We build handling axes and feeders for a large electronics manufacturer, which reopens our prices every year. Each axis needs a brushless AC servo motor with its own position encoder. It runs from our existing 200 V class drive, which handles braking and overload protection. We need 60,000 a year, at a works cost of about €90 each.

The motor bolts to a machine plate or to an oil-splashed gearbox. It starts and reverses all day, so its rotor must be light. Washing water reaches the body. The machine must know its position at power-up without homing; a battery in the drive cabinet is available for this.

The maker should be an established motor firm with press, winding, machining, moulding, casting and electronics shops, and the usual suppliers of magnets, bearings, seals, optics, sheet and surface treatment.

| Need | Target or limit |
|---|---|
| Output | 750 W; 2.39 N m continuous, 7.16 N m peak |
| Speed | 3000 rpm rated, 6000 rpm top |
| Drive current | 4.5 A continuous, 14 A peak |
| Rotor inertia | at most 1.2 × 10⁻⁴ kg m² |
| Shaft load | 392 N radial at mid-extension; 147 N axial |
| Machine seat | 80 mm square; pilot 70 h7, 3 mm high; four M5 on a 90 mm circle |
| Shaft | 19 h6, 35 mm out; 6 mm key; M5 centre thread |
| Body, apart from the receptacles and their mounts | within 88 mm square and 125 mm behind the seat |
| Receptacles | JAE JN8 power and JN6 encoder plugs, one side, within 60 mm of the axis |
| Mass | at most 2.7 kg |
| Position | absolute, 23 bits a turn; turns counted with power off |
| Protection | IP67 with plugs on, shaft exit excepted |
| Surroundings | air to 40 °C; on a plate 250 mm square |

**Design reasoning**

**What the shaft and the length limit decide**

At 3000 rpm, 2.39 N m is 750 W. The 19 mm shaft must pass through the front bearing, so that bearing has a 20 mm bore. I take a 6004, 42 mm outside. The radial load acts 27.8 mm beyond its middle, and the rear bearing sits 69.7 mm behind it. The rear then carries 392 × 27.8 / 69.7 = 156 N and the front 548 N. With a catalogue rating of 9.4 kN, the front bearing's basic life is (9400/548)³ million turns, about 28,000 h at 3000 rpm. Behind, with 147 N of thrust, a 6002 carries 0.56 × 156 + 1.7 × 147 = 337 N; its 5.6 kN give about 25,000 h.

I want both bearings pressed on the shaft before the rotor enters the stator, so that no press force passes through balls or castings. The front bearing then has to travel through the stator, which sets the bore at 42.2 mm and leaves 0.1 mm a side. The rotor is 41.4 mm across, with a running gap of 0.4 mm.

**Getting enough copper into 74 mm**

The 80 mm seat leaves room for a 74 mm stator. I choose twelve slots and ten poles, with one coil on each tooth, because the coil ends stay short.

A one-piece ring wound by needle is the obvious alternative. A 2.5 mm lane for the needle would take about 13 of the 42 mm² on each side of a tooth. To get the torque back at the same copper loss, the stack would need some 14 mm more length. The motor is 112 mm long behind its seat with a 44 mm stack, so that version comes to 126 mm and breaks the limit. I therefore split the ring into twelve T-shaped segments, wind each from outside, close the ring and laser-weld the seams.

Each tooth takes 45 turns of 0.8 mm wire. Moulded caps cover its ends, and PET film lines its sides. Four coils in series make a phase: 180 turns of about 121 mm, or 0.75 ohm cold.

The rotor carries two rows of ten N45SH magnets, 3 mm thick in the middle. With 0.7 mm between magnet and iron, and 1.2 T of remanence when warm, the field is about 1.2 × 3 / 3.7 = 0.97 T. Taking 0.95 T for its fundamental gives 36 V between lines at 1000 rpm. Rated torque then needs 2.39 × 104.7 / (1.73 × 36) = 4.0 A. Peak torque would need 12.0 A in unsaturated iron; I estimate 12.6 A with saturation. At 6000 rpm the motor would generate 216 V, so the drive must weaken the field from about 5000 rpm.

The two rows are staggered by 3° against cogging. A 0.2 mm stainless sleeve encloses them. At 6000 rpm a 4.6 g magnet pulls with about 35 N. Ten of them put 35 × 10 / 6.28 = 56 N into a sleeve section of 4.4 mm², or 13 MPa. 304 yields at about 200 MPa, so the sleeve holds even without the bond.

**Heat, and the shell that takes it**

Copper loss is 3 × 4.0² × 0.75 = 36 W cold and about 50 W at 120 °C. I estimate 24 W more in iron, seal and bearings. Heat-conducting epoxy fills the coil ends and leads their heat to the housing.

The housing is a 6063 extrusion, sawn to 72 mm and bored. A die casting would need draft: 1° over 72 mm adds 1.3 mm a side to bore away. The extrusion also gives the corner channels for the M5 mounting screws, at no extra cost. An 8.5 mm screw head clears the channel by 1.4 mm, and the wall there is still 2.4 mm thick.

The housing is shrunk on with 0.1 mm of interference. At 75 K warmer, aluminium outgrows steel by 0.06 mm over this diameter, and 0.04 mm remains, which the tolerances must not use up.

Flange and rear bracket are short and full of bosses, so they are A380 die castings, turned where they mate. Four M4 screws hold each to the housing.

**Which bearing may move**

The encoder sits at the rear, so the rear bearing locates the shaft. Its inner ring lies between a shoulder and a circlip. A 3 mm S355 plate clamps its outer ring with three M3 screws, about 1 kN each at 0.6 N m, against a thrust of 147 N. The front outer ring slides in the flange against a wave washer. Warming therefore moves the front of the shaft and leaves the encoder gap almost alone.

The shaft is ground C45; it must be hardened under the seal lip, which isn't in the model yet. Peak torque meets the slot's flank at a radius of about 7.6 mm, so it presses there with 940 N, or about 16 MPa over the key's 22 mm.

**Twenty-three bits without a second pair of bearings**

An encoder with its own bearings and a coupling would add parts and length, and its price doesn't suit a €90 motor. I put the disc straight on the shaft. A brass hub stops on the end of the stub and so sets the 0.8 mm gap between disc and mask. The glass disc has vernier tracks of 1024 lines; splitting each line into 8192 gives 2²³ steps. A magnet in the hub lets a sensor count turns on the outside battery; the model so far lacks that sensor, and the board's controller, regulators and line driver.

The read head is a C-shaped PPS carrier with lamp and lens on one side of the disc and the board on the other. It slides in sideways, and two hooks centre it on a turned rim of the bracket. It can be built and tried by itself, and comes off by three screws.

**Closing it against water**

O-rings seal both spigots and the power receptacle. The encoder cover is moulded in PBT. A die-cast one would need its threads tapped, while the moulding comes out with brass inserts in place. It is an open frame with a separate steel back plate, so the harness can be plugged in after the cover is on. Rubber rings seal both rims. The oil seal has its open side outward, toward the gearbox.

No loose leads carry power. The receptacle's tails are soldered to a ring-shaped board that joins the coils, and a brass link takes earth from that board to the bracket. Seven thin cores join the encoder board to its receptacle. None of them crosses the rotating joint.

**Order of work**

The segments are wound, closed, welded and soldered to the board. The housing is shrunk on, the power receptacle fitted and soldered, and the winding potted. The rotor enters from behind with its bearings and bracket. Then come the earth screw, wave washer, flange, oil seal and key. The hub and disc follow, the disc being centred while the shaft turns, then the read head, cover, harness plug and back plate. The oil seal can be changed from the front once the key is out. A failed winding means a new stator, since it is potted.

**Check against the brief**

- Torque and current: 4.0 A of 4.5 A continuous and about 12.6 A of 14 A peak by calculation; to be tested.
- Speed: 3000 rpm generates 108 V, within the drive's 200 V; 6000 rpm relies on field weakening, to be tested.
- Inertia: core 0.39, magnets 0.33, shaft 0.16 and small parts 0.11 make about 1.0 × 10⁻⁴ kg m², against 1.2; met.
- Shaft loads: met for strength; 392 N × 27.8 mm bends the 20 mm shaft at the front bearing with 10.9 N m, or 14 MPa; with notches and peak torque about 45 MPa, against some 200 MPa of fatigue strength. The washer's push, still to be worked out, shortens the rear bearing's 25,000 h; its life is to be tested.
- Seat and shaft: pilot 69.99 × 3 mm, four 6 mm holes on 90 mm, key and M5 thread are met. The shaft's first 3.7 mm are 20 mm across for the seal, not 19; this stays open until the track is shortened or the buyer confirms that the hubs clear it.
- Body: met; apart from the receptacles and their mounts it is 80 mm square plus a 0.1 mm label, and 112 mm long over the rear screw heads, against 88 and 125 mm.
- Receptacles: met, JN8 and JN6 on one side, 50.5 mm from the axis of 60 mm allowed.
- Mass: met, about 2.3 kg of 2.7 kg.
- Position: disc and array are laid out for 23 bits; the turn sensor, controller, regulators and line driver must still be added to the board; accuracy is to be tested.
- IP67: every static joint has a seal or a bond; to be tested.
- 40 °C air: I estimate 95 °C at the housing; to be tested.
- Cost: not costed; €90 at 60,000 a year is still to be shown. The extruded housing, moulded cover, bearingless encoder and standard bearings serve it.

Three more weak spots remain. The NBR seals are good to 100 °C, which leaves only 5 K on an estimate, so they must change to FKM. The winding has no temperature sensor and relies on the drive's overload trip, which must be set to this winding. The encoder gap can't be adjusted; I expect it to stay between 0.4 and 1.2 mm, and that needs measuring on first builds.

design.py (build123d, millimetres) builds the pieces and their assembly, and ends with product, the parts list, where each made piece names the folder of its shop programs. Its other words: bodies: what moves as one, the first standing still; joins: how the copies of a body hold; joints: a tree, each at 0 in the pose drawn; flexible: thin and springy; cables: drawn only; order: each copy with the way it comes from, and how far; show: about six seconds of the product at work; carries: the load of its use; yearly: how many are made in a year; spec: the ratings, loads, sizes and flows of such a product; drives: what moves each axis; tools: tool points with their payload; tolerances: datums, sizes and fits that matter, by piece. Part 1 of 2:

FILE: design.py
"""AC servo motor: 750 W, 200 V class, 80 mm frame, 23-bit absolute encoder. It stands shaft up."""

import functools
import math

from build123d import *


# ---------------------------------------------------------------- heights along the axis
PLATE_HEAD, PLATE_T, COVER_H, BRACKET_T, HOUSING_L, FLANGE_T = 2.5, 1.5, 21.5, 4.5, 72, 10
Z_PLATE = PLATE_HEAD
Z_COVER = Z_PLATE + PLATE_T
Z_BRACKET = Z_COVER + COVER_H
Z_HOUSING = Z_BRACKET + BRACKET_T
Z_FLANGE = Z_HOUSING + HOUSING_L
Z_FACE = Z_FLANGE + FLANGE_T  # the mounting face

# ---------------------------------------------------------------- section of housing, bracket and cover
FRAME, CREASE, LOBE_DROP, LOBE_R, CHANNEL, CHANNEL_R = 80, 16, 0.5, 4, 25.5, 8
LOBE = (21.3, 35.6)
DOWEL_AT, DOWEL_D, DOWEL_L, DOWEL_IN, DOWEL_HOLE = (-16, 36.5), 2, 6, 3.5, 2.2  # clocks flange and bracket
STOCK, CAST_R = 0.4, 0.8  # die castings: stock where they are turned, radius of their inside corners

# ---------------------------------------------------------------- flange: IEC 60072 type, pilot 70 h7, four holes on PCD 90
CORNER_R, CORNER_T, PILOT_D, PILOT_H, MOUNT_PCD, MOUNT_D = 6, 8, 69.99, 3, 90, 6
RECESS_W, RECESS_DEPTH = 8.5, 4.3
SEAL = (20, 32, 5)  # DIN 3760: shaft, bore, width
SEAL_SEAT, SEAL_LIP_D = -2.2, 29
FRONT_BEARING, FRONT_RACE = (20, 42, 12), 27  # 6004
FRONT_FLOOR, WAVE_GAP, FRONT_BOSS_D = -3, 1.3, 49
SPIGOT_L, SPIGOT_PLAY, GROOVE_AT, GROOVE_W, GROOVE_DEPTH, CORD = 4, 0.03, 1.3, 1.5, 0.8, 1
Z_FRONT_BEARING = Z_FACE + FRONT_FLOOR - WAVE_GAP - FRONT_BEARING[2]

# ---------------------------------------------------------------- housing
STATOR_D, REAR_BORE, RAW_BORE = 74, 73, 70  # the step between the bores stops the stator
TIE_TAP, TIE_DRILL, TIP_ROOM = 9, 13, 3.5  # M4 holes at both ends, and room for the cover screws' tips
Z_POWER = 40.3
WINDOW, WINDOW_R, WINDOW_DROP, WINDOW_EDGE = (14.4, 7.4), 2.7, 1.7, 0.3  # takes the power receptacle's pilot
Z_WINDOW = Z_POWER - WINDOW_DROP
POWER_TAP, POWER_DRILL = 3.7, 4.4  # blind, since they lie outside the receptacle's O-ring
LABEL, LABEL_T, Z_LABEL = (13, 33), 0.1, 67

# ---------------------------------------------------------------- rear bracket
PAD_D, PAD_H, PAD_BORE, BRACKET_FLOOR = 64.8, 2, 20, -2.5
REAR_BEARING, REAR_RACE, CLIP_ROOM_D, CLIP_ROOM = (15, 32, 9), 20.4, 27, 2  # 6002
Z_REAR_BEARING = Z_HOUSING + BRACKET_FLOOR
Z_PAD = Z_BRACKET - PAD_H
REAR_BOSS_D, CLAMP_R, CLAMP_ANGLES, CLAMP_T, CLAMP_D, CLAMP_BORE, CLAMP_LOBE = 39, 19, (90, 210, 330), 3, 39, 24, 4.5  # bearing plate
# the bearing stands proud of its boss; at 0.6 N m the three screws clamp it with 3 kN, and the plate bears 140 MPa and stays clear of the boss
CLAMP_PINCH, SINK = 0.2, 0.2  # the screw heads lie under the pad
EARTH_R, EARTH_ANGLE, EARTH_BOSS, EARTH_SINK, EARTH_WASHER = 26, 305, 1.5, (6.5, 3), (3.2, 6, 0.4)
LINK_T, LINK_W, LINK_EYE, LINK_LEG, LINK_L, LINK_COLLAR = 0.8, 4, 6.4, 6, 10.5, 1  # earth link; leg and end lie so far from its screw

# ---------------------------------------------------------------- stator: 12 slots, 45 turns a tooth
SLOTS, SHEET_T, SHEETS, Z_STACK, SHRINK_FIT = 12, 0.5, 88, 47, 0.1  # 0.06 of the fit goes when the housing is 75 K warmer
STACK = SHEETS * SHEET_T
Z_MIDDLE = Z_STACK + STACK / 2
STATOR_TURN = 1.5  # the power contacts pass between two coil pins, nearer to that of phase U
BORE_D = FRONT_BEARING[1] + 0.2  # the rotor goes in with its front bearing on
TOOTH_W, SHOE_ANGLE, SHOE_T, TOOTH_FROM, YOKE_FROM = 6.4, 11.5, 0.7, 22.3, 32.5
RIB_AT, RIB_R, WELD_NOTCH = 35.2, 0.6, 0.4
DIMPLE_D, DIMPLE_H, DIMPLES = 1.2, 0.25, [(25, 0), (34.4, 0)]  # half-sheared; each locks into the pit of the next sheet
PEG_AT, PEG_HOLE, PEG_D, PEG_L = (34.4, 2.4), 1.5, 1.4, 2  # the insulator's two pegs in the yoke
LINER_T, LINER_LAP, LINER_PLAY, LINER_LIP = 0.2, 1.8, 0.03, 5.6  # it laps each insulator: 2 of creepage from wire to iron
CROWN, CHEEK, INNER_CHEEK, OUTER_CHEEK = 2.5, 0.9, (5.5, 5.1), (8.4, 7.7)  # cheeks: half width, height over the stack
PIN_AT, PIN_W, PIN_L, PIN_IN, PIN_BOSS = (33.7, 1.8), 0.8, 7, 3, (35.4, 3.4, 6.1)  # boss: outer face, half width, height
WIRE_D, COIL_PLAY = 0.8, 0.1  # six layers hold 46 turns
COIL_FROM, COIL_TO = TOOTH_FROM + LINER_T + COIL_PLAY, YOKE_FROM - LINER_T - COIL_PLAY
BOARD_T, RING_BOARD = 1.6, (49.4, 70.2)  # connection board: inside, outside
Z_RING_BOARD = Z_STACK - OUTER_CHEEK[1] - BOARD_T
RESIN_BORE, RESIN_REAR, RESIN_FRONT = 43, 12.4, (6.4, 8.3)  # heights over the stack; every live part lies under the resin

# ---------------------------------------------------------------- rotor: 10 poles in two staggered rows
POLES, STAGGER, CORE_D, CORE_BORE, CORE_RIB, STACK_HOLES = 10, 3, 34.8, 22, (0.8, 0.5), (14.1, 3, 5)
MAGNET_T, MAGNET_EDGE, MAGNET_ANGLE, GLUE = 3, 2, 32.6, 0.03
MAGNET_L = 21.6  # 0.4 shorter than its core
SLEEVE_T, SLEEVE_GLUE, BALANCE_T, BALANCE_HOLES = 0.2, 0.1, 2, (15.5, 2.5, 10)
BALANCE_D = CORE_D + 2 * MAGNET_T
SLEEVE_R, SLEEVE_L = BALANCE_D / 2 + SLEEVE_GLUE, STACK + 2 * BALANCE_T

# ---------------------------------------------------------------- shaft: 19 h6, key 6 x 6 to DIN 6885, centre hole DIN 332 D M5
SHAFT_D, SHAFT_OUT, KEY_W, KEY_L, SLOT_L, SLOT_DEPTH, SLOT_R, SLOT_FIT = 18.99, 35, 6, 22, 25, 3.5, 0.2, 0.02
TIP_TAP, TIP_DRILL, TIP_SINK, TIP_CENTRE, TRACK_D, TRACK_OUT = 12.5, 17, (5.3, 4), 8.1, 19.98, 3.7
Z_STUB, STUB_D, STUB_L, FLAT_L, FLAT_DEPTH = 14, 7.98, 10.5, 4.5, 0.5
SEAT_FIT, CORE_FIT, NECK_D, COLLAR_D, RELIEF = 0.01, 0.08, 18, 24.5, (1.1, 0.25)  # the core's seat is knurled
CLIP_D, CLIP_T, CLIP_GROOVE = 14.3, 1, 1.1  # DIN 471
STUB_CENTRE, STUB_PILOT = 3.35, (1.6, 3.4)  # centre hole DIN 332 A 1.6
SHAFT_L = Z_FACE + SHAFT_OUT - Z_STUB

# ---------------------------------------------------------------- encoder
DISC, DISC_PLAY = (12, 32, 1), 0.2  # the play lets its tracks be centred on the running shaft
HUB_D, HUB_H, HUB_BORE, HUB_STOP, SET_SCREW_AT = 15, 7.5, 8, 2.5, 5  # the step in the bore stops on the stub's end
COUNT_MAGNET = (6, 2)  # magnetised across
Z_DISC = Z_STUB - HUB_STOP
TRACK_R, ARRAY, MASK, DISC_GAP = 13, (5, 0.9), (4.4, 1.1), 0.8
Z_ARRAY = Z_DISC - DISC_GAP - MASK[1] - ARRAY[1]
Z_ENCODER_BOARD = Z_ARRAY - BOARD_T
# the read head is carrier, lamp, lens and board; its x runs out through the lamp, and it slides on against x
HEAD_TURN, HEAD_SLIDE, HEAD_OPEN = 45, 9, -12.5
CARRIER_D, CARRIER_WALL, CARRIER_FLOOR, FOOT_T = 46, 1.7, (-4.2, -2.6), 2.2
CARRIER_H = round(Z_PAD - Z_ARRAY, 3)
FOOT_R, FOOT_W, FOOT_ANGLES, HOOK, HOOK_ANGLES = 27.5, 6.5, (0, 115, 245), (1.8, 5, 1.6), (-45, 45)
POST_R, POST_ANGLES, PILOT_ANGLES, BOARD_PILOT = 20, (30, 105, 255), (70, 320), 1.6
LAMP, LAMP_LEADS, LAMP_PITCH = (4.7, 2.7), 19, 2.54  # TO-46
LENS, LENS_RIM, LENS_SEAT = (7, 2.7), 0.9, -7.7  # the lamp's chip lies in its focus; its beam of 6.4 covers the mask, within 0.3 degrees
HEADER_AT, HEADER, PLUG = -16.8, (14.25, 6.1, 2), (10.3, 6, 1.4)  # Molex Pico-Lock, 7 ways
PLUG_IN, PLUG_PITCH, CORE_WIRE_D = 4, 1.5, 0.8
HARNESS = [("+5V", "red"), ("GND", "black"), ("PS", "blue"), ("PS_N", "purple"), ("VBAT", "orange"), ("GND", "brown"), ("SHIELD", "green")]  # ways 1 to 7

# ---------------------------------------------------------------- cover
WALL, COVER_DRAFT, BOSS_R, PLATE_INSET = 3.7, 0.8, 5.3, 0.3
NOTCH, NOTCH_R, NOTCH_FLOOR, BLOCK_TOP = (16.2, 31), 4, 12.5, 16  # room for the bracket's screw heads
NOTCH_DRAFT = 3  # the mould's core shuts on its cavity in line with the notches' walls
EAR, EAR_R, EAR_FROM, EAR_SEAT = (16, 32), 3.4, 15.5, 17.3
RIM_CORD, RIM_GROOVE, SEAL_LAND = 1.5, (2, 1.15), 0.7  # rim seals of 50 Shore A, squeezed 23%; the land lies inside their groove
BLOCK_AT, BLOCK, BLOCK_FACE, BLOCK_CREASE, BLOCK_R = (-14.4, 6.7), (21.3, 12.9), -45.5, -41, 1.2
SIGNAL_HOLES, SIGNAL_SHROUD, SIGNAL_OUT = (16.6, 8.2), (9.6, 7.1), 5  # JAE JN6 plug
PLUG_INSERT, PLATE_INSERT = (2, 4), (2.5, 5)  # thread, length; moulded in
PLATE_KEY = 2  # the short screws stand so far in from the lobes, so that the plate can't be screwed on turned over
SIGNAL_IN, SIGNAL_THROUGH, SIGNAL_TAIL = 5.5, 9.8, (8.6, 6.9, 8.5)

# ---------------------------------------------------------------- power receptacle: JAE JN8 plug
POWER_BASE, POWER_EAR, POWER_SCREW, POWER_SEAT = (26.6, 16.6, 5.5), 4.7, 11.1, 3
POWER_HOLES, POWER_SHROUD, POWER_PITCH = (22.2, 12.3), (14, 6.6, 3.5), 3
POWER_PILOT, POWER_PIN, TAIL_W, TAIL_END = 4.4, (1.2, 1.6, 7.8), 0.8, 29.5  # the pilot lines the whole wall; the tails lie on the connection board

CLEAR = {2.5: 2.9, 3: 3.4, 4: 4.5}
CORE = {2.5: 2.05, 3: 2.5, 4: 3.3, 5: 4.2}


# ================================================================ helpers
def turned(point, angle):
    """A point, with whatever follows its x and y, turned about the axis."""
    c, s = round(math.cos(math.radians(angle)), 12), round(math.sin(math.radians(angle)), 12)
    return (point[0] * c - point[1] * s, point[0] * s + point[1] * c, *point[2:])


def polar(radius, angle):
    return turned((radius, 0), angle)


TIES = [turned(LOBE, a) for a in range(0, 360, 90)]
COVER_SCREWS = [turned((-LOBE[0], LOBE[1]), a) for a in range(0, 360, 90)]
EAR_SCREWS, LONG_SCREWS = COVER_SCREWS[::2], COVER_SCREWS[1::2]
SHORT_SCREWS = [turned((LOBE[0] - PLATE_KEY, LOBE[1]), a) for a in (90, 270)]
MOUNTS = [polar(MOUNT_PCD / 2, a) for a in range(45, 360, 90)]
CLAMPS = [polar(CLAMP_R, a) for a in CLAMP_ANGLES]
EARTH_AT = polar(EARTH_R, EARTH_ANGLE)
FEET = [polar(FOOT_R, HEAD_TURN + a) for a in FOOT_ANGLES]
POSTS, BOARD_PILOTS = [polar(POST_R, a) for a in POST_ANGLES], [polar(POST_R, a) for a in PILOT_ANGLES]
TEETH = [(k + 0.5) * 360 / SLOTS + STATOR_TURN for k in range(SLOTS)]
PEGS = [(PEG_AT[0], way * PEG_AT[1]) for way in (-1, 1)]
POWER_PINS = [(k - 1.5) * POWER_PITCH for k in range(4)]
SIGNAL_PINS = [*((1.7 * (k - 1.5), 1) for k in range(4)), *((1.7 * (k - 1), -1) for k in range(3))]
SIGNAL_NUTS = [(sx * SIGNAL_HOLES[0] / 2, sy * SIGNAL_HOLES[1] / 2) for sx in (-1, 1) for sy in (-1, 1)]


def outline(corners, plane=Plane.XY):
    """A sketch through corners (x, y) or (x, y, radius)."""
    with BuildSketch(plane) as sketch:
        Polygon(*[c[:2] for c in corners], align=None)
        for x, y, radius in (c for c in corners if c[2:] and c[2]):
            fillet(sketch.vertices().sort_by_distance((x, y, 0))[0], radius)
    return sketch.sketch


def section(corners):
    """Half a section (radius, z), to be revolved."""
    return outline(corners, Plane.XZ)


def level(z):
    return Plane.XY.offset(z)


def frame_corners(inset=0):
    """The square frame with its corner channels and screw lobes."""
    side, wall = FRAME / 2 - inset, CHANNEL - inset
    eighth = [(side, CREASE, 0), (side - LOBE_DROP, wall, max(LOBE_R - inset, 1))]
    quarter = [*eighth, (wall, wall, CHANNEL_R + inset), *((y, x, r) for x, y, r in reversed(eighth))]
    return [turned(c, a) for a in range(0, 360, 90) for c in quarter]


def blind_hole(d, depth, thread=0, thread_depth=0):
    """A drilled hole from z = 0 downward, with its 140 degree point and its thread."""
    mouth = [(thread / 2, 0), (thread / 2, -thread_depth), (d / 2, -thread_depth)] if thread else [(d / 2, 0)]
    with BuildPart() as hole:
        revolve(section([(0, 0), *mouth, (d / 2, -depth), (0, -depth - d / 2 / math.tan(math.radians(70)))]), Axis.Z)
    return hole.part


def centre_depth(d):
    """Depth of a 60 degree cone of that diameter."""
    return d / 2 / math.tan(math.radians(30))


def spigot(bore, root, way):
    """Outline of a spigot with its O-ring groove and lead-in, from its root outward."""
    r, groove = (bore - SPIGOT_PLAY) / 2, bore / 2 - GROOVE_DEPTH
    steps = [(r, 0), (r, GROOVE_AT), (groove, GROOVE_AT), (groove, GROOVE_AT + GROOVE_W), (r, GROOVE_AT + GROOVE_W), (r, SPIGOT_L - 0.5), (r - 0.3, SPIGOT_L)]
    return [(radius, root + way * z) for radius, z in steps]


UP, DOWN = (Align.CENTER, Align.CENTER, Align.MIN), (Align.CENTER, Align.CENTER, Align.MAX)
FLIP, OUTWARD = Rot(180, 0, 0), Rot(90, 0, 0)

# ================================================================ flange (z = 0 is the mounting face)
FRONT_BOSS_END = -FLANGE_T - SPIGOT_L
FRONT_SEAT_R = FRONT_BEARING[1] / 2 + 0.005
FLANGE_FRONT = [(SEAL[1] / 2 + 0.3, PILOT_H), (PILOT_D / 2 - 0.3, PILOT_H), (PILOT_D / 2, PILOT_H - 0.3), (PILOT_D / 2, 0)]
FLANGE_SEAL_BORE = [(SEAL[1] / 2 + 0.3, PILOT_H), (SEAL[1] / 2, PILOT_H - 0.5), (SEAL[1] / 2, SEAL_SEAT), (SEAL_LIP_D / 2, SEAL_SEAT)]
FLANGE_BEARING_BORE = [(FRONT_SEAT_R + 0.5, FRONT_BOSS_END), (FRONT_SEAT_R, FRONT_BOSS_END + 0.8), (FRONT_SEAT_R, FRONT_FLOOR), (SEAL_LIP_D / 2, FRONT_FLOOR)]


def flange_room(boss, end):
    """Room for the coil ends round the bearing boss, with eight ribs across it"""
    with BuildPart() as rib:
        with BuildSketch(level(-2)):
            with Locations((29.2, 0)):
                Rectangle(12.5, 3.2)
        extrude(amount=-8, taper=3.4)
        fillet(rib.faces().sort_by(Axis.Z)[0].edges().filter_by(Axis.X), CAST_R)
    with BuildPart() as room:
        revolve(section([(boss - 0.4, end), (boss + 0.3, -2.5, 1.5), (33.9, -2.5, 1.5), (34.6, end)]), Axis.Z)
        with PolarLocations(0, 8):
            add(rib.part, mode=Mode.SUBTRACT)
        fillet(room.edges(Select.NEW), CAST_R)
    return room.part


@functools.cache
def flange_casting():
    top, end = PILOT_H + STOCK, FRONT_BOSS_END - STOCK
    pilot, spigot_r, boss, lip = PILOT_D / 2 + STOCK, STATOR_D / 2 + STOCK, FRONT_BOSS_D / 2, SEAL_LIP_D / 2 - STOCK
    with BuildPart() as casting:
        with BuildSketch(level(-CORNER_T)):
            RectangleRounded(FRAME, FRAME, CORNER_R)
        extrude(amount=CORNER_T + STOCK, taper=1.7)
        extrude(outline(frame_corners(), level(-CORNER_T)), amount=FLANGE_T - CORNER_T + STOCK, dir=(0, 0, -1))
        revolve(section([(0, top), (pilot, top), (pilot + 0.2, 0), (pilot + 0.2, -FLANGE_T), (spigot_r + 0.2, -FLANGE_T), (spigot_r, end), (0, end)]), Axis.Z)
        add(flange_room(boss, end), mode=Mode.SUBTRACT)
        # cored bores of seal and bearing
        seal, seat = SEAL[1] / 2 - STOCK, FRONT_SEAT_R - STOCK
        revolve(section([(0, top), (seal + 0.1, top), (seal - 0.3, SEAL_SEAT + STOCK, 0.8), (lip + 0.1, SEAL_SEAT + STOCK), (lip - 0.1, FRONT_FLOOR - STOCK),
                         (seat - 0.5, FRONT_FLOOR - STOCK, 0.8), (seat + 0.12, end), (0, end)]), Axis.Z, mode=Mode.SUBTRACT)
        # recesses for the screw heads, open to the sides
        with BuildSketch(level(STOCK)):
            with PolarLocations(0, 4):
                with Locations((LOBE[0], LOBE[1] + 5)):
                    SlotCenterToCenter(10, RECESS_W + 0.4, rotation=90)
        extrude(amount=-RECESS_DEPTH - STOCK, taper=4.5, mode=Mode.SUBTRACT)
        # the lobes without a screw are cored out from behind
        with Locations([(*at, -FLANGE_T - STOCK) for at in COVER_SCREWS]):
            Cone(2.3, 1.7, 7.5, align=UP, mode=Mode.SUBTRACT)
        # cored leads of the mounting holes
        with Locations([(*at, STOCK) for at in MOUNTS]):
            Cone(MOUNT_D / 2 - 0.8, MOUNT_D / 2 - 0.3, CORNER_T + STOCK, align=DOWN, mode=Mode.SUBTRACT)
    return casting.part


def make_flange():
    with BuildPart() as flange:
        add(flange_casting())
        bores = [*FLANGE_SEAL_BORE[1:], *reversed(FLANGE_BEARING_BORE)]
        revolve(section([(60, 0), *reversed(FLANGE_FRONT), *bores, *reversed(spigot(STATOR_D, -FLANGE_T, -1)), (60, -FLANGE_T)]), Axis.Z, mode=Mode.INTERSECT)
        with Locations(MOUNTS):
            Hole(MOUNT_D / 2)
        with Locations(TIES):
            Hole(CLEAR[4] / 2)
        with Locations(Pos(*DOWEL_AT, -FLANGE_T) * FLIP):
            add(blind_hole(DOWEL_HOLE, 3), mode=Mode.SUBTRACT)
    return flange.part


# ================================================================ housing (z = 0 is its rear end)
STATOR_SEAT = Z_STACK - Z_HOUSING
HOUSING_BORE = [(STATOR_D / 2 + 0.5, HOUSING_L), (STATOR_D / 2, HOUSING_L - 0.9), (STATOR_D / 2, STATOR_SEAT), (REAR_BORE / 2, STATOR_SEAT), (REAR_BORE / 2, 0.9), (REAR_BORE / 2 + 0.5, 0)]
DOWEL_REAM, DOWEL_DRILL = 4, 5.5


def make_housing():
    with BuildPart() as housing:
        extrude(outline(frame_corners()), amount=HOUSING_L)
        revolve(section([(0, HOUSING_L), *HOUSING_BORE, (0, 0)]), Axis.Z, mode=Mode.SUBTRACT)
        for z, way in ((HOUSING_L, Rot()), (0, FLIP)):
            with Locations([Pos(*at, z) * way for at in TIES]):
                add(blind_hole(CORE[4], TIE_DRILL, 4, TIE_TAP), mode=Mode.SUBTRACT)
            with Locations(Pos(*DOWEL_AT, z) * way):
                add(blind_hole(DOWEL_D - 0.1, DOWEL_DRILL, DOWEL_D, DOWEL_REAM), mode=Mode.SUBTRACT)
        with Locations([Pos(*at) * FLIP for at in COVER_SCREWS]):
            add(blind_hole(CORE[4], TIP_ROOM), mode=Mode.SUBTRACT)
        with BuildSketch(Plane.XZ.offset(FRAME / 2)):
            with Locations((0, Z_WINDOW - Z_HOUSING)):
                RectangleRounded(*WINDOW, WINDOW_R)
        extrude(amount=-10, mode=Mode.SUBTRACT)
        chamfer(housing.faces().sort_by(Axis.Y)[0].inner_wires()[0].edges(), WINDOW_EDGE)
        with Locations([Pos(x, -FRAME / 2, Z_POWER - Z_HOUSING) * OUTWARD for x in (-POWER_SCREW, POWER_SCREW)]):
            add(blind_hole(CORE[2.5], POWER_DRILL, 2.5, POWER_TAP), mode=Mode.SUBTRACT)
    return housing.part


def make_label():
    with BuildPart() as label:
        with BuildSketch():
            RectangleRounded(*LABEL, 0.8)
        extrude(amount=LABEL_T)
    return label.part


# ================================================================ rear bracket (z = 0 is its face on the housing)
PAD_FACE, REAR_BOSS_TOP = -BRACKET_T - PAD_H, BRACKET_FLOOR + REAR_BEARING[2] - CLAMP_PINCH
SINK_D = 6.72 + 2 * SINK  # for ISO 10642 M3
REAR_SEAT_R = REAR_BEARING[1] / 2 + 0.005
BRACKET_BORE = [(REAR_SEAT_R + 0.4, REAR_BOSS_TOP), (REAR_SEAT_R, REAR_BOSS_TOP - 0.7), (REAR_SEAT_R, BRACKET_FLOOR), (CLIP_ROOM_D / 2, BRACKET_FLOOR),
                (CLIP_ROOM_D / 2, BRACKET_FLOOR - CLIP_ROOM), (PAD_BORE / 2, BRACKET_FLOOR - CLIP_ROOM), (PAD_BORE / 2, PAD_FACE)]
BRACKET_REAR = [(PAD_D / 2 - 0.4, PAD_FACE), (PAD_D / 2, PAD_FACE + 0.4), (PAD_D / 2, -BRACKET_T)]


def bracket_room(boss, top):
    """Room round the bearing boss, with screw bosses and three ribs in it"""
    with BuildPart() as rib:
        with BuildSketch(level(BRACKET_FLOOR - 0.5)):
            with Locations((27.5, 0)):
                Rectangle(12.5, 3)
        extrude(amount=4, taper=5)
        fillet(rib.faces().sort_by(Axis.Z)[-1].edges().filter_by(Axis.X), CAST_R)
    with BuildPart() as room:
        revolve(section([(boss - 0.4, top), (boss + 0.1, BRACKET_FLOOR), (32.3, BRACKET_FLOOR), (32.9, top)]), Axis.Z)
        with Locations([(*at, BRACKET_FLOOR) for at in CLAMPS]):
            Cone(4, 3.5, top - BRACKET_FLOOR, align=UP, mode=Mode.SUBTRACT)
        fillet(room.edges(Select.NEW).filter_by_position(Axis.Z, BRACKET_FLOOR + 1, top - 1), 1.5)
        with Locations((*EARTH_AT, BRACKET_FLOOR)):
            Cone(4.1, 3.7, EARTH_BOSS - BRACKET_FLOOR, align=UP, mode=Mode.SUBTRACT)
        fillet(room.faces().sort_by(Axis.Z)[0].edges(), 1)
        with PolarLocations(0, len(CLAMPS), CLAMP_ANGLES[0]):
            add(rib.part, mode=Mode.SUBTRACT)
        fillet(room.edges(Select.NEW), CAST_R)
    return room.part


@functools.cache
def bracket_casting():
    back, top, rim = PAD_FACE - STOCK, REAR_BOSS_TOP + STOCK, SPIGOT_L + STOCK
    pad, spigot_r, boss = PAD_D / 2 + STOCK, REAR_BORE / 2 + STOCK, REAR_BOSS_D / 2
    with BuildPart() as casting:
        extrude(outline(frame_corners(), level(STOCK)), amount=BRACKET_T + 2 * STOCK, dir=(0, 0, -1), taper=2.1)
        revolve(section([(0, back), (pad, back), (pad + 0.2, -BRACKET_T), (pad + 0.2, 0), (spigot_r + 0.2, 0), (spigot_r, rim), (boss + 4, rim), (boss + 4, top), (0, top)]), Axis.Z)
        add(bracket_room(boss, top), mode=Mode.SUBTRACT)
        # cored bearing seat
        seat, room, bore, floor = REAR_SEAT_R - STOCK, CLIP_ROOM_D / 2 - STOCK, PAD_BORE / 2 - STOCK, BRACKET_FLOOR + STOCK
        revolve(section([(0, top), (seat + 0.1, top), (seat - 0.4, floor, 0.8), (room, floor), (room - 0.25, floor - CLIP_ROOM, 0.8),
                         (bore, floor - CLIP_ROOM), (bore - 0.3, back), (0, back)]), Axis.Z, mode=Mode.SUBTRACT)
    return casting.part


def make_rear_bracket():
    with BuildPart() as bracket:
        add(bracket_casting())
        front = [*spigot(REAR_BORE, 0, 1), (26, SPIGOT_L), (26, REAR_BOSS_TOP)]
        revolve(section([(50, 0), *front, *BRACKET_BORE, *BRACKET_REAR, (50, -BRACKET_T)]), Axis.Z, mode=Mode.INTERSECT)
        for places, d in ((TIES, CLEAR[4]), (COVER_SCREWS, 2.5), (FEET, 2.5)):
            with Locations(places):
                Hole(d / 2)
        with Locations([Pos(*at, PAD_FACE) * FLIP for at in CLAMPS]):
            CounterSinkHole(CLEAR[3] / 2, SINK_D / 2, counter_sink_angle=90)
        with Locations(Pos(*EARTH_AT, PAD_FACE) * FLIP):
            CounterBoreHole(CLEAR[3] / 2, EARTH_SINK[0] / 2, EARTH_SINK[1])
        with Locations(DOWEL_AT):
            add(blind_hole(DOWEL_HOLE, 3), mode=Mode.SUBTRACT)
    return bracket.part


def make_bearing_plate():
    """Clamps the rear bearing's outer ring"""
    with BuildPart() as plate:
        with BuildSketch() as blank:
            Circle(CLAMP_D / 2)
            with Locations(CLAMPS):
                Circle(CLAMP_LOBE)
            fillet([v for v in blank.vertices() if abs(math.hypot(v.X, v.Y) - CLAMP_D / 2) < 0.01 and min(math.dist((v.X, v.Y), at) for at in CLAMPS) < CLAMP_LOBE + 0.01], 3)
            Circle(CLAMP_BORE / 2, mode=Mode.SUBTRACT)
        extrude(amount=CLAMP_T)
        with Locations(CLAMPS):
            Hole(3 / 2)
    return plate.part


# ================================================================ stator (x runs out along a tooth)
def half_shear(places):
    """The metal that the dimples at these places move up through a sheet."""
    with BuildPart() as dimples:
        with Locations(places):
            Cylinder(DIMPLE_D / 2, DIMPLE_H, align=UP)
    return dimples.part


def make_stator_sheet():
    """One T-shaped sheet of a segment, with a rib on one edge and a groove on the other"""
    half, rim, bore = 180 / SLOTS, (STATOR_D + SHRINK_FIT) / 2, BORE_D / 2
    notch = math.degrees(WELD_NOTCH / rim)
    side = [polar(bore, SHOE_ANGLE), polar(bore + SHOE_T, SHOE_ANGLE), (TOOTH_FROM, TOOTH_W / 2), (YOKE_FROM, TOOTH_W / 2),
            (YOKE_FROM, YOKE_FROM * math.tan(math.radians(half))), polar(rim - WELD_NOTCH, half), polar(rim, half - notch)]
    other = [(x, -y) for x, y in side]
    with BuildPart() as sheet:
        with BuildSketch():
            with BuildLine():
                Polyline(side)
                ThreePointArc(side[-1], (rim, 0), other[-1])
                Polyline(other)
                ThreePointArc(other[0], (bore, 0), side[0])
            make_face()
            with Locations(polar(RIB_AT, half)):
                Circle(RIB_R)
            with Locations(polar(RIB_AT, -half)):
                Circle(RIB_R + 0.02, mode=Mode.SUBTRACT)
        extrude(amount=SHEET_T)
        with Locations(PEGS):
            Hole(PEG_HOLE / 2)
        add(half_shear(DIMPLES), mode=Mode.SUBTRACT)
        with Locations((0, 0, SHEET_T)):
            add(half_shear(DIMPLES))
    return sheet.part


def cheek(x, size, corner, thick=CHEEK, draft=0.5):
    """A wall across the tooth's end from x outward, with its corners cut off."""
    wide, high = size
    with BuildPart() as wall:
        with BuildSketch():
            with Locations((x, 0)):
                Rectangle(thick, 2 * wide, align=(Align.MIN, Align.CENTER))
        extrude(amount=high, taper=draft)
        chamfer(wall.faces().sort_by(Axis.Z)[-1].edges().filter_by(Axis.X), corner)
    return wall.part


INNER_CORNER, OUTER_CORNER = 1.5, 3


def make_insulator():
    """Caps one end of a tooth (z = 0), and carries the coil over it; those at the rear hold the pins"""
    with BuildPart() as insulator:
        add(cheek(TOOTH_FROM - CHEEK, INNER_CHEEK, INNER_CORNER))
        add(cheek(YOKE_FROM, OUTER_CHEEK, OUTER_CORNER))
        crown = [(-TOOTH_W / 2, 0), (TOOTH_W / 2, 0), (TOOTH_W / 2, CROWN, 0.5), (-TOOTH_W / 2, CROWN, 0.5)]
        extrude(outline(crown, Plane.YZ.offset(TOOTH_FROM - CHEEK / 2)), amount=YOKE_FROM - TOOTH_FROM + CHEEK, dir=(1, 0, 0))
        # the boss for the pins, and the notch that leads the wire's ends to them
        with BuildSketch():
            with Locations((PIN_BOSS[0], 0)):
                Rectangle(PIN_BOSS[0] - YOKE_FROM - CHEEK / 2, 2 * PIN_BOSS[1], align=(Align.MAX, Align.CENTER))
        extrude(amount=PIN_BOSS[2], taper=0.5)
        with Locations((YOKE_FROM, 0, PIN_BOSS[2])):
            Box(4 * CHEEK, 2 * PIN_BOSS[1] - 0.4, OUTER_CHEEK[1], align=UP, mode=Mode.SUBTRACT)
        with Locations([(PIN_AT[0], way * PIN_AT[1], PIN_BOSS[2]) for way in (-1, 1)]):
            Box(PIN_W - 0.04, PIN_W - 0.04, PIN_IN, align=DOWN, mode=Mode.SUBTRACT)
        # pegs into the stack, and room for the last sheet's dimples
        with Locations(PEGS):
            Cylinder(PEG_D / 2, PEG_L, align=DOWN)
        chamfer(insulator.edges().group_by(Axis.Z)[0], 0.3)
        with Locations(DIMPLES):
            Cylinder(DIMPLE_D / 2 + 0.15, DIMPLE_H + 0.15, align=UP, mode=Mode.SUBTRACT)
    return insulator.part


def slot_edge(x, inset):
    """How far from the tooth's middle the slot's middle plane lies at x, less an inset square to that plane."""
    half = math.radians(180 / SLOTS)
    return x * math.tan(half) - inset / math.cos(half)


def liner_line(inset):
    """From the liner's lip behind the shoe, along tooth and yoke, and back over the coil to the slot's mouth."""
    inner, outer, side, tip = TOOTH_FROM + inset, YOKE_FROM - inset, TOOTH_W / 2 + inset, TOOTH_FROM - CHEEK / 2
    bend = 2 * LINER_T - inset
    return [(inner, LINER_LIP), (inner, side, bend), (outer, side, bend), (outer, slot_edge(outer, LINER_PLAY + inset), bend), (tip, slot_edge(tip, LINER_PLAY + inset))]


def make_slot_liner():
    """Film round one side of a coil, without a seam under the wire; its flap is folded down after winding, and parts the phases"""
    with BuildPart() as liner:
        extrude(outline([*liner_line(0), *reversed(liner_line(LINER_T))]), amount=STACK / 2 + LINER_LAP, both=True)
    return liner.part


COIL_INSIDE = (TOOTH_W + 2 * LINER_T, STACK + 2 * CROWN, CROWN - LINER_LAP)
WIRE_ENDS = [(way * (PIN_AT[1] + (PIN_W + WIRE_D) / 2), -STACK / 2 - PIN_BOSS[2] - WIRE_D / 2) for way in (-1, 1)]


def winding():
    """The outside of a coil: it fills half the slot on each side of its tooth."""
    wide, long, corner = COIL_INSIDE
    build = slot_edge(COIL_TO, LINER_PLAY + LINER_T + COIL_PLAY) - wide / 2
    with BuildPart() as body:
        with BuildSketch(Plane.YZ.offset(COIL_TO)):
            RectangleRounded(wide + 2 * build, long + 2 * build, corner + build)
        extrude(amount=COIL_FROM - COIL_TO, taper=180 / SLOTS)
    return body.part


def make_coil():
    """45 turns in ordered layers, each end led over the cheek to its pin"""
    with BuildPart() as coil:
        add(winding())
        with BuildSketch(Plane.YZ):
            RectangleRounded(*COIL_INSIDE)
        extrude(amount=YOKE_FROM, mode=Mode.SUBTRACT)
        with BuildSketch(Plane.YZ.offset(COIL_TO)):
            with Locations(WIRE_ENDS):
                Circle(WIRE_D / 2)
        extrude(amount=PIN_AT[0] + PIN_W / 2 - COIL_TO)
    return coil.part


def make_coil_pin():
    """Its barbs, which bite 0.15 into the insulator, and the hook that holds the wire are left off"""
    with BuildPart() as pin:
        Box(PIN_W, PIN_W, PIN_L, align=DOWN)
        chamfer(pin.edges().filter_by(Plane.XY), 0.2)
    return pin.part


COIL_PINS = [turned((PIN_AT[0], way * PIN_AT[1]), a) for a in TEETH for way in (-1, 1)]
PIN_HOLE, FEED_HOLE = 1.5, 0.8
FEED_HOLES = [[(x, -y) for y in (33.7, 32.35, 31)] for x in POWER_PINS[1:3]]  # they lead V and W to an inner layer, and fill with solder


def make_connection_board():
    """Links the twelve coils into three phases in star"""
    with BuildPart() as board:
        with BuildSketch():
            Circle(RING_BOARD[1] / 2)
            Circle(RING_BOARD[0] / 2, mode=Mode.SUBTRACT)
        extrude(amount=BOARD_T)
        with Locations(COIL_PINS):
            Hole(PIN_HOLE / 2)
        with Locations(FEED_HOLES[0] + FEED_HOLES[1]):
            Hole(FEED_HOLE / 2)
    return board.part


def make_earth_link():
    """A tapped eye on the bracket (z = 0), a leg that gives a little, and a foot on the connection board"""
    high = Z_RING_BOARD - Z_EARTH
    path = [(0, 0), (LINK_LEG + LINK_T, 0, 2 * LINK_T), (LINK_LEG + LINK_T, high - LINK_T, LINK_T), (LINK_L, high - LINK_T),
            (LINK_L, high), (LINK_LEG, high, 2 * LINK_T), (LINK_LEG, LINK_T, LINK_T), (0, LINK_T)]
    with BuildPart() as link:
        extrude(section(path), amount=LINK_W / 2, both=True)
        Cylinder(LINK_EYE / 2, LINK_T, align=UP)
        Cylinder((3 + LINK_T) / 2, LINK_T + LINK_COLLAR, align=UP)
        Hole(3 / 2)
    return link.part


def potting(corners, way):
    """Resin round the coil ends on that end of the stack, within a section of radii and heights over it; z = 0 is the middle of the stack"""
    slots = YOKE_FROM / math.cos(math.radians(180 / SLOTS)) + 0.1
    with BuildPart() as tooth:
        add(winding())
        with Locations(Rot(0 if way > 0 else 180, 0, 0) * Pos(0, 0, STACK / 2)):
            add(cheek(BORE_D / 2 - 0.5, INNER_CHEEK, INNER_CORNER, COIL_FROM - BORE_D / 2 + 0.5, 0))
            add(cheek(COIL_TO, OUTER_CHEEK, OUTER_CORNER, YOKE_FROM + CHEEK - COIL_TO, 0))
            with Locations((PIN_BOSS[0] + 0.1, 0)):  # the stub of the insulator's gate stands on this face
                Box(PIN_BOSS[0] - YOKE_FROM, 2 * PIN_BOSS[1], PIN_BOSS[2], align=(Align.MAX, Align.CENTER, Align.MIN))
        if way < 0:
            with Locations((PIN_AT[0] + PIN_W / 2, 0, -STACK / 2 - PIN_BOSS[2])):
                Box(PIN_W + 0.2, 2 * WIRE_ENDS[1][0] + WIRE_D + 0.1, OUTER_CHEEK[1] - PIN_BOSS[2], align=(Align.MAX, Align.CENTER, Align.MAX))
            with Locations([(PIN_AT[0], side * PIN_AT[1], PIN_IN - PIN_BOSS[2] - STACK / 2) for side in (-1, 1)]):
                Box(PIN_W, PIN_W, PIN_L, align=DOWN)
    with BuildPart() as resin:
        revolve(section([(r, way * (STACK / 2 + h)) for r, h in [(RESIN_BORE / 2, LINER_LAP + 0.1), (slots, LINER_LAP + 0.1), (slots, 0), *corners]]), Axis.Z)
        with PolarLocations(0, SLOTS, TEETH[0]):
            add(tooth.part, mode=Mode.SUBTRACT)
    return resin.part


def make_front_potting():
    """It rises between the flange's bearing boss and its spigot."""
    low, high = RESIN_FRONT
    return potting([(STATOR_D / 2, 0), (STATOR_D / 2, low), (34.2, low), (34.2, high), (27.5, high), (24.8, low), (RESIN_BORE / 2, low)], 1)


def make_rear_potting():
    """It buries board, pins and the power contacts' tails, and steps back round the bearing plate."""
    room, step = CLAMP_R + CLAMP_LOBE + 0.6, Z_STACK - Z_CLAMP - CLAMP_T - 0.7
    with BuildPart() as resin:
        add(potting([(REAR_BORE / 2, 0), (REAR_BORE / 2, RESIN_REAR), (room, RESIN_REAR), (room, step), (RESIN_BORE / 2, step)], -1))
        with Locations((0, 0, -Z_MIDDLE)):
            add(Pos(0, 0, Z_RING_BOARD) * make_ring(*RING_BOARD, BOARD_T), mode=Mode.SUBTRACT)
            for buried in (AT_LINK * make_earth_link(), AT_POWER * power_pilot(), *(AT_POWER * Pos(x, 0) * make_power_contact() for x in POWER_PINS)):
                add(buried, mode=Mode.SUBTRACT)
    return resin.part


# ================================================================ rotor
def on_shaft(z):
    return round(z - Z_STUB, 3)


REAR_SHOULDER, CORE_FROM = on_shaft(Z_REAR_BEARING + REAR_BEARING[2]), on_shaft(Z_STACK - BALANCE_T - 1)
COLLAR_FROM, FRONT_SHOULDER = on_shaft(Z_STACK + STACK + BALANCE_T), on_shaft(Z_FRONT_BEARING)
TRACK_FROM, TRACK_TO = FRONT_SHOULDER + FRONT_BEARING[2] + 0.5, on_shaft(Z_FACE + TRACK_OUT)
REAR_SEAT_D, CORE_SEAT_D, FRONT_SEAT_D = REAR_BEARING[0] + SEAT_FIT, CORE_BORE + CORE_FIT, FRONT_BEARING[0] + SEAT_FIT
# each step of the shaft: diameter, from, to, chamfer at the end that faces away from the collar
REAR_STEPS = [(STUB_D, 0, STUB_L, 0.4), (REAR_SEAT_D, STUB_L, REAR_SHOULDER, 0.5), (NECK_D, REAR_SHOULDER, CORE_FROM, 0.2), (CORE_SEAT_D, CORE_FROM, COLLAR_FROM, 0.6)]
FRONT_STEPS = [(FRONT_SEAT_D, FRONT_SHOULDER, TRACK_FROM, 0), (TRACK_D, TRACK_FROM, TRACK_TO, 0.45), (SHAFT_D, TRACK_TO, SHAFT_L, 0.7)]
# grooves for the circlip and the grinding wheel: diameter, from
SHAFT_GROOVES = [(CLIP_D, on_shaft(Z_REAR_BEARING) - CLIP_GROOVE), (REAR_BEARING[0] - 2 * RELIEF[1], REAR_SHOULDER - RELIEF[0]),
                 (CORE_BORE - 2 * RELIEF[1], COLLAR_FROM - RELIEF[0]), (FRONT_BEARING[0] - 2 * RELIEF[1], FRONT_SHOULDER)]


def key_slot():
    with BuildPart() as slot:
        with BuildSketch(Plane.XZ.offset(SHAFT_D / 2 - SLOT_DEPTH)):
            with Locations((0, SHAFT_L)):
                SlotOverall(2 * SLOT_L, KEY_W - SLOT_FIT, rotation=90)
        extrude(amount=KEY_W)
        fillet(slot.faces().sort_by(Axis.Y)[-1].edges(), SLOT_R)
    return slot.part


def make_shaft():
    rear = [p for d, a, b, c in REAR_STEPS for p in ((d / 2 - c, a), (d / 2, a + c), (d / 2, b))]
    front = [p for d, a, b, c in FRONT_STEPS for p in ((d / 2, a), (d / 2, b - c), (d / 2 - c, b))]
    with BuildPart() as shaft:
        revolve(section(list(dict.fromkeys([(0, 0), *rear, (COLLAR_D / 2, COLLAR_FROM), (COLLAR_D / 2, FRONT_SHOULDER), *front, (0, SHAFT_L)]))), Axis.Z)
        for d, z in SHAFT_GROOVES:
            revolve(section([(d / 2, z), (COLLAR_D, z), (COLLAR_D, z + RELIEF[0]), (d / 2, z + RELIEF[0])]), Axis.Z, mode=Mode.SUBTRACT)
        add(key_slot(), mode=Mode.SUBTRACT)
        with Locations((0, FLAT_DEPTH - STUB_D / 2, 0)):
            Box(STUB_D, STUB_D, FLAT_L, align=(Align.CENTER, Align.MAX, Align.MIN), mode=Mode.SUBTRACT)
        # both ends have a 60 degree seat for the grinder's centres
        for end, mouth, holes in ((Pos(0, 0, SHAFT_L), TIP_CENTRE, [TIP_SINK, (CORE[5], TIP_DRILL, 5, TIP_TAP)]), (FLIP, STUB_CENTRE, [STUB_PILOT])):
            with Locations(end):
                Cone(0, mouth / 2, centre_depth(mouth), align=DOWN, mode=Mode.SUBTRACT)
                for hole in holes:
                    add(blind_hole(*hole), mode=Mode.SUBTRACT)
    return shaft.part


def make_key():
    with BuildPart() as key:
        Box(KEY_W, KEY_W, KEY_L, align=DOWN)
        chamfer(key.edges().filter_by(Axis.Z), 0.3)
    return key.part


ROTOR_DIMPLES = [polar(BALANCE_HOLES[0], 360 / POLES * k) for k in range(1, POLES, 2)]


def make_rotor_sheet():
    """Ribs on the rim space the magnets; the holes take the pins that set the stagger; a core's last dimples stand in the balance ring's holes"""
    with BuildPart() as sheet:
        with BuildSketch():
            Circle(CORE_D / 2)
            with PolarLocations(CORE_D / 2, POLES, 180 / POLES):
                Rectangle(2 * CORE_RIB[1], CORE_RIB[0])
        extrude(amount=SHEET_T)
        Hole(CORE_BORE / 2)
        with PolarLocations(STACK_HOLES[0], STACK_HOLES[2]):
            Hole(STACK_HOLES[1] / 2)
        add(half_shear(ROTOR_DIMPLES), mode=Mode.SUBTRACT)
        with Locations((0, 0, SHEET_T)):
            add(half_shear(ROTOR_DIMPLES))
    return sheet.part


def make_rotor_magnet():
    """Arched more than the core, for a sine field"""
    inside, edge, half = CORE_D / 2 + GLUE, CORE_D / 2 + MAGNET_EDGE, MAGNET_ANGLE / 2
    with BuildPart() as magnet:
        with BuildSketch():
            with BuildLine():
                ThreePointArc(polar(inside, -half), (inside, 0), polar(inside, half))
                Line(polar(inside, half), polar(edge, half))
                ThreePointArc(polar(edge, half), (CORE_D / 2 + MAGNET_T, 0), polar(edge, -half))
                Line(polar(edge, -half), polar(inside, -half))
            make_face()
        extrude(amount=MAGNET_L)
    return magnet.part


def make_ring(inside, outside, height, edge=0):
    with BuildPart() as ring:
        Cylinder(outside / 2, height, align=UP)
        if edge:
            chamfer(ring.edges().filter_by(GeomType.CIRCLE), edge)
        if inside:
            Hole(inside / 2)
    return ring.part


def make_magnet_sleeve():
    """Rolled from strip and welded along its seam"""
    with BuildPart() as sleeve:
        Cylinder(SLEEVE_R + SLEEVE_T, SLEEVE_L, align=UP)
        Hole(SLEEVE_R)
    return sleeve.part


def make_balance_ring():
    """Its holes take the balancing putty"""
    with BuildPart() as ring:
        Cylinder(BALANCE_D / 2, BALANCE_T, align=UP)
        Hole(CORE_BORE / 2)
        with PolarLocations(BALANCE_HOLES[0], BALANCE_HOLES[2]):
            Hole(BALANCE_HOLES[1] / 2)
    return ring.part


# ================================================================ bearings and seals
def raceway(sizes, race):
    """Radius of the balls' track, and of a ball."""
    return (sizes[0] + sizes[1]) / 4, (sizes[0] + sizes[1]) / 4 - race / 2 + 1


def make_bearing_inner(sizes, race):
    track, ball = raceway(sizes, race)
    with BuildPart() as ring:
        Cylinder(race / 2, sizes[2], align=UP)
        Hole(sizes[0] / 2)
        with Locations((0, 0, sizes[2] / 2)):
            Torus(track, ball + 0.03, mode=Mode.SUBTRACT)
    return ring.part


def make_bearing_outer(sizes, race):
    with BuildPart() as ring:
        add(make_ring(race + 0.6, *sizes[1:], 0.3))
        with Locations((0, 0, sizes[2] / 2)):
            Torus(*raceway(sizes, race))
    return ring.part


def make_wave_washer():
    """Three waves, drawn 0.2 higher than their gap"""
    inside, outside, thick, stations = 17, 20.4, 0.4, 12
    swing = (WAVE_GAP + 0.2 - thick) / 2
    with BuildPart() as wave:
        for k in range(stations + 1):
            with BuildSketch(Plane.XZ.rotated((0, 0, 120 * k / stations))):
                with Locations(((inside + outside) / 2, swing * math.cos(2 * math.pi * k / stations))):
                    Rectangle(outside - inside, thick)
        loft()
    with BuildPart() as washer:
        with PolarLocations(0, 3):
            add(wave.part)
    return washer.part


def make_circlip():
    with BuildPart() as clip:
        with BuildSketch():
            with Locations((0.5, 0)):
                Circle(CLIP_D / 2 + 1.7)
            with Locations([polar(CLIP_D / 2 + 1.8, 180 + a) for a in (-16, 16)]):
                Circle(1.8)
                Circle(0.85, mode=Mode.SUBTRACT)
            Circle(CLIP_D / 2, mode=Mode.SUBTRACT)
            with Locations((-CLIP_D / 2, 0)):
                Rectangle(8, 1.6, mode=Mode.SUBTRACT)
        extrude(amount=CLIP_T)
    return clip.part


def make_oil_seal():
    """Its open side, with lip and garter spring, faces the gearbox's oil."""
    lip, rim, high = SEAL[0] / 2, SEAL[1] / 2 + 0.1, SEAL[2]
    with BuildPart() as seal:
        revolve(section([(rim - 0.3, 0), (rim, 0.4), (rim, high), (rim - 1.6, high), (rim - 1.6, 1.3), (lip + 1.7, 1.3), (lip + 1.3, 3), (lip + 1.3, 4.2), (lip + 1.9, 4.3),
                         (lip + 1.9, high - 0.2), (lip + 0.7, high - 0.2), (lip - 0.15, 3.7), (lip + 0.6, 2), (lip + 0.6, 0)]), Axis.Z)
        with Locations((0, 0, 3.55)):
            Torus(lip + 1.9, 0.7)
    return seal.part


def make_o_ring(bore):
    with BuildPart() as ring:
        Torus((bore + CORD) / 2, CORD / 2)
    return ring.part


# ================================================================ encoder
DISC_SEAT_R, POCKET_R = (DISC[0] - DISC_PLAY) / 2, COUNT_MAGNET[0] / 2 + 0.05
HUB_OUTSIDE = [(DISC_SEAT_R - 0.3, 0), (DISC_SEAT_R, 0.3), (DISC_SEAT_R, DISC[2]), (HUB_D / 2, DISC[2]), (HUB_D / 2, HUB_H - 0.3), (HUB_D / 2 - 0.3, HUB_H)]
HUB_INSIDE = [(HUB_BORE / 2 + 0.3, HUB_H), (HUB_BORE / 2, HUB_H - 0.3), (HUB_BORE / 2, HUB_STOP), (POCKET_R, HUB_STOP), (POCKET_R, 0)]

def make_disc_hub():
    """Carries the code disc and the turn counter's magnet"""
    with BuildPart() as hub:
        revolve(section([*HUB_OUTSIDE, *HUB_INSIDE]), Axis.Z)
        with BuildSketch(Plane.XZ):
            with Locations((0, SET_SCREW_AT)):
                Circle(3 / 2)
        extrude(amount=HUB_D, mode=Mode.SUBTRACT)
    return hub.part


def make_encoder_carrier():
    """Stands on the bracket (z = 0), and holds lamp and lens on one side of the disc and the board on the other; it is open toward -x"""
    out, (under, over) = CARRIER_D / 2, CARRIER_FLOOR
    inner, mouth = out - CARRIER_WALL, LENS_SEAT - LENS_RIM - 0.4
    with BuildPart() as carrier:
        revolve(section([(out, -FOOT_T), (out - 0.03, 0), (inner + 0.05, 0), (inner, over, 0.5), (0, over), (0, under), (inner - 0.05, under, 0.5),
                         (inner + 0.08, -CARRIER_H), (out - 0.15, -CARRIER_H)]), Axis.Z)
        # the way of the disc, when the head is slid back and lifted off
        extrude(section([(HEAD_OPEN, 0), (HEAD_OPEN, -FOOT_T), (HEAD_OPEN + 0.2, -CARRIER_H), (-CARRIER_D, -CARRIER_H), (-CARRIER_D, 0)]), amount=out, both=True, mode=Mode.SUBTRACT)
        with Locations((-HEAD_SLIDE, 0)):
            Hole(DISC[1] / 2 + 0.6)
        # three feet, and two arms whose hooks bear on the rim of the bracket's pad and so centre the head
        with BuildSketch():
            for angles, reach, wide in ((FOOT_ANGLES, FOOT_R, FOOT_W), (HOOK_ANGLES, PAD_D / 2 + HOOK[0], HOOK[1])):
                with Locations([Rot(0, 0, a) * Pos(reach, 0) for a in angles]):
                    Rectangle(reach - out + 1, wide, align=(Align.MAX, Align.CENTER))
            with Locations([polar(FOOT_R, a) for a in FOOT_ANGLES]):
                Circle(FOOT_W / 2)
                Circle(CLEAR[2.5] / 2, mode=Mode.SUBTRACT)
        extrude(amount=-FOOT_T)
        with Locations([Rot(0, 0, a) * Pos(PAD_D / 2, 0) for a in HOOK_ANGLES]):
            Box(*HOOK, align=(Align.MIN, Align.CENTER, Align.MIN))
        # posts for the board's screws, and two with a pilot for it
        with Locations([(*at, under) for at in POSTS]):
            Cone(2.35, 2.5, CARRIER_H + under, align=DOWN)
        with Locations([(*at, -CARRIER_H) for at in POSTS]):
            Cone(0.92, 0.82, CARRIER_H + under - 0.5, align=UP, mode=Mode.SUBTRACT)
        with Locations([(*at, under) for at in BOARD_PILOTS]):
            Cone(1.65, 1.8, CARRIER_H + under, align=DOWN)
        with Locations([(*at, -CARRIER_H) for at in BOARD_PILOTS]):
            Cylinder(BOARD_PILOT / 2, BOARD_T + 0.6, align=DOWN)
        chamfer(carrier.edges().group_by(Axis.Z)[0], 0.3)
        # the barrel of lamp and lens
        with Locations((TRACK_R, 0, under)):
            Cone(4.6, 4.7, under - mouth, align=DOWN)
        with Locations((TRACK_R, 0, mouth)):
            for d, end in ((LENS[0] + 0.1, LENS_SEAT), (LENS[0] - 0.6, over - LAMP[1]), (LAMP[0] + 0.1, 0)):
                Cylinder(d / 2, end - mouth, align=UP, mode=Mode.SUBTRACT)
        with Locations([(LAMP_LEADS, way * LAMP_PITCH / 2) for way in (-1, 1)]):
            Hole(1 / 2)
    return carrier.part


def make_lamp():
    """It shines down from z = 0; its leads are bent back round the disc to the board"""
    reach, drop = LAMP_LEADS - TRACK_R, CARRIER_H + BOARD_T + CARRIER_FLOOR[1] + 0.8
    with BuildPart() as lamp:
        revolve(section([(0, 0.3), (2.7, 0.3), (2.7, 0), (LAMP[0] / 2, 0), (LAMP[0] / 2, -LAMP[1], 0.3), (0, -LAMP[1])]), Axis.Z)
        for y in (-LAMP_PITCH / 2, LAMP_PITCH / 2):
            with BuildLine() as lead:
                FilletPolyline((0, y, 0), (0, y, 1.3), (reach, y, 1.3), (reach, y, -drop), radius=0.6)
            with BuildSketch():
                with Locations((0, y)):
                    Circle(0.45 / 2)
            sweep(path=lead.line)
    return lamp.part


def make_lens():
    r, sag = LENS[0] / 2, LENS[1] - LENS_RIM
    with BuildPart() as lens:
        with BuildSketch(Plane.XZ):
            with BuildLine():
                Polyline((0, -LENS[1]), (0, 0), (r, 0), (r, -LENS_RIM))
                RadiusArc((r, -LENS_RIM), (0, -LENS[1]), (r * r + sag * sag) / (2 * sag))
            make_face()
        revolve(axis=Axis.Z)
    return lens.part


POST_HOLE, PILOT_HOLE, LAMP_HOLE = 2.4, BOARD_PILOT + 0.05, 0.8


def make_encoder_board():
    with BuildPart() as board:
        Cylinder(CARRIER_D / 2, BOARD_T, align=UP)
        for places, d in ((POSTS, POST_HOLE), (BOARD_PILOTS, PILOT_HOLE), ([(LAMP_LEADS, way * LAMP_PITCH / 2) for way in (-1, 1)], LAMP_HOLE)):
            with Locations(places):
                Hole(d / 2)
    return board.part


def make_tile(side, height):
    with BuildPart() as tile:
        Box(side, side, height, align=UP)
    return tile.part


def make_header():
    """Hangs under the board, with its mouth at y = 0"""
    with BuildPart() as header:
        Box(*HEADER, align=(Align.CENTER, Align.MIN, Align.MAX))
        with Locations((0, 0, -HEADER[2] / 2)):
            Box(PLUG[0] - 0.04, 2 * PLUG_IN, PLUG[2] - 0.04, mode=Mode.SUBTRACT)
            with Locations((2.5, 0, -PLUG[2] / 2)):
                Box(1, 2 * PLUG_IN, 0.4, mode=Mode.SUBTRACT)
    return header.part


def make_harness_plug():
    """A rib keys it"""
    with BuildPart() as plug:
        Box(*PLUG, align=(Align.CENTER, Align.MAX, Align.CENTER))
        with Locations((2.5, 0, -PLUG[2] / 2)):
            Box(0.8, PLUG_IN, 0.3, align=(Align.CENTER, Align.MAX, Align.CENTER))
        with Locations((0, -PLUG[1], 0)):
            Box(HEADER[0] - 2, 1.9, HEADER[2] - 0.2, align=(Align.CENTER, Align.MIN, Align.CENTER))
    return plug.part


# ================================================================ cover (z = 0 is its rear rim)
def lobe_patch(corner, radius, angles, mirrored=False, grow=0):
    """A patch over the screw lobe at each angle, with its rounded inner corner at the given place."""
    size = 17 + 2 * grow
    with BuildSketch() as patch:
        for angle in angles:
            with Locations(Rot(0, 0, angle) * Pos((corner[0] - grow + size / 2) * (-1 if mirrored else 1), corner[1] - grow + size / 2)):
                RectangleRounded(size, size, radius + grow)
    return patch.sketch


def ear_patches(grow=0):
    return lobe_patch(EAR, EAR_R, (0, 180), True, grow)


@functools.cache
def cover_opening(front):
    """The opening in the front or the rear rim: the walls run inside the notches, ears and screws."""
    with BuildSketch() as opening:
        add(outline(frame_corners(WALL)))
        add(lobe_patch(NOTCH, NOTCH_R, range(0, 360, 90), grow=WALL) if front else ear_patches(WALL), mode=Mode.SUBTRACT)
        with Locations(COVER_SCREWS if front else LONG_SCREWS + SHORT_SCREWS):
            Circle(BOSS_R, mode=Mode.SUBTRACT)
        offset(amount=-0.8)
        offset(amount=0.8)
    return opening.sketch


def rim_groove(front):
    with BuildSketch() as band:
        offset(cover_opening(front), SEAL_LAND + RIM_GROOVE[0], mode=Mode.ADD)
        offset(cover_opening(front), SEAL_LAND, mode=Mode.SUBTRACT)
    return band.sketch


def cover_room(front):
    """The inside from one rim to half height."""
    with BuildPart() as room:
        extrude(level(COVER_H * front) * cover_opening(front), amount=COVER_H / 2, dir=(0, 0, -1 if front else 1), taper=COVER_DRAFT)
        if front:
            extrude(level(COVER_H / 2) * ear_patches(WALL + 0.1), amount=EAR_SEAT + 1.5 - COVER_H / 2, taper=COVER_DRAFT, mode=Mode.SUBTRACT)
        else:
            # the floor of the notch over the connector block is cored out
            with BuildSketch() as under:
                RectangleRounded(2 * LOBE[0], 2 * LOBE[1], 1)
                add(lobe_patch(NOTCH, NOTCH_R, (180,), grow=WALL / 2), mode=Mode.INTERSECT)
            extrude(level(COVER_H / 2) * under.sketch, amount=BLOCK_TOP - WALL / 2 - COVER_H / 2, dir=(0, 0, 1), taper=COVER_DRAFT)
    return room.part


def cover_notches():
    with BuildPart() as notches:
        for angles, floor in (((0, 90, 270), NOTCH_FLOOR), ((180,), BLOCK_TOP)):
            extrude(level(COVER_H) * lobe_patch(NOTCH, NOTCH_R, angles), amount=floor - COVER_H, taper=NOTCH_DRAFT)
    return notches.part


def signal_pockets():
    """The receptacle's seat and the inserts' holes in the block."""
    face = Plane.XZ.offset(-BLOCK_FACE)
    with BuildPart() as pockets:
        for (wide, high), deep in ((SIGNAL_SHROUD, SIGNAL_IN), (SIGNAL_TAIL[:2], SIGNAL_THROUGH)):
            with BuildSketch(face):
                with Locations(BLOCK_AT):
                    RectangleRounded(wide + 0.2, high + 0.2, 0.5)
            extrude(amount=-deep, taper=0.5)
        with BuildSketch(face):
            with Locations(BLOCK_AT):
                with Locations(SIGNAL_NUTS):
                    Circle((PLUG_INSERT[0] + 1) / 2)
        extrude(amount=-PLUG_INSERT[1])
    return pockets.part
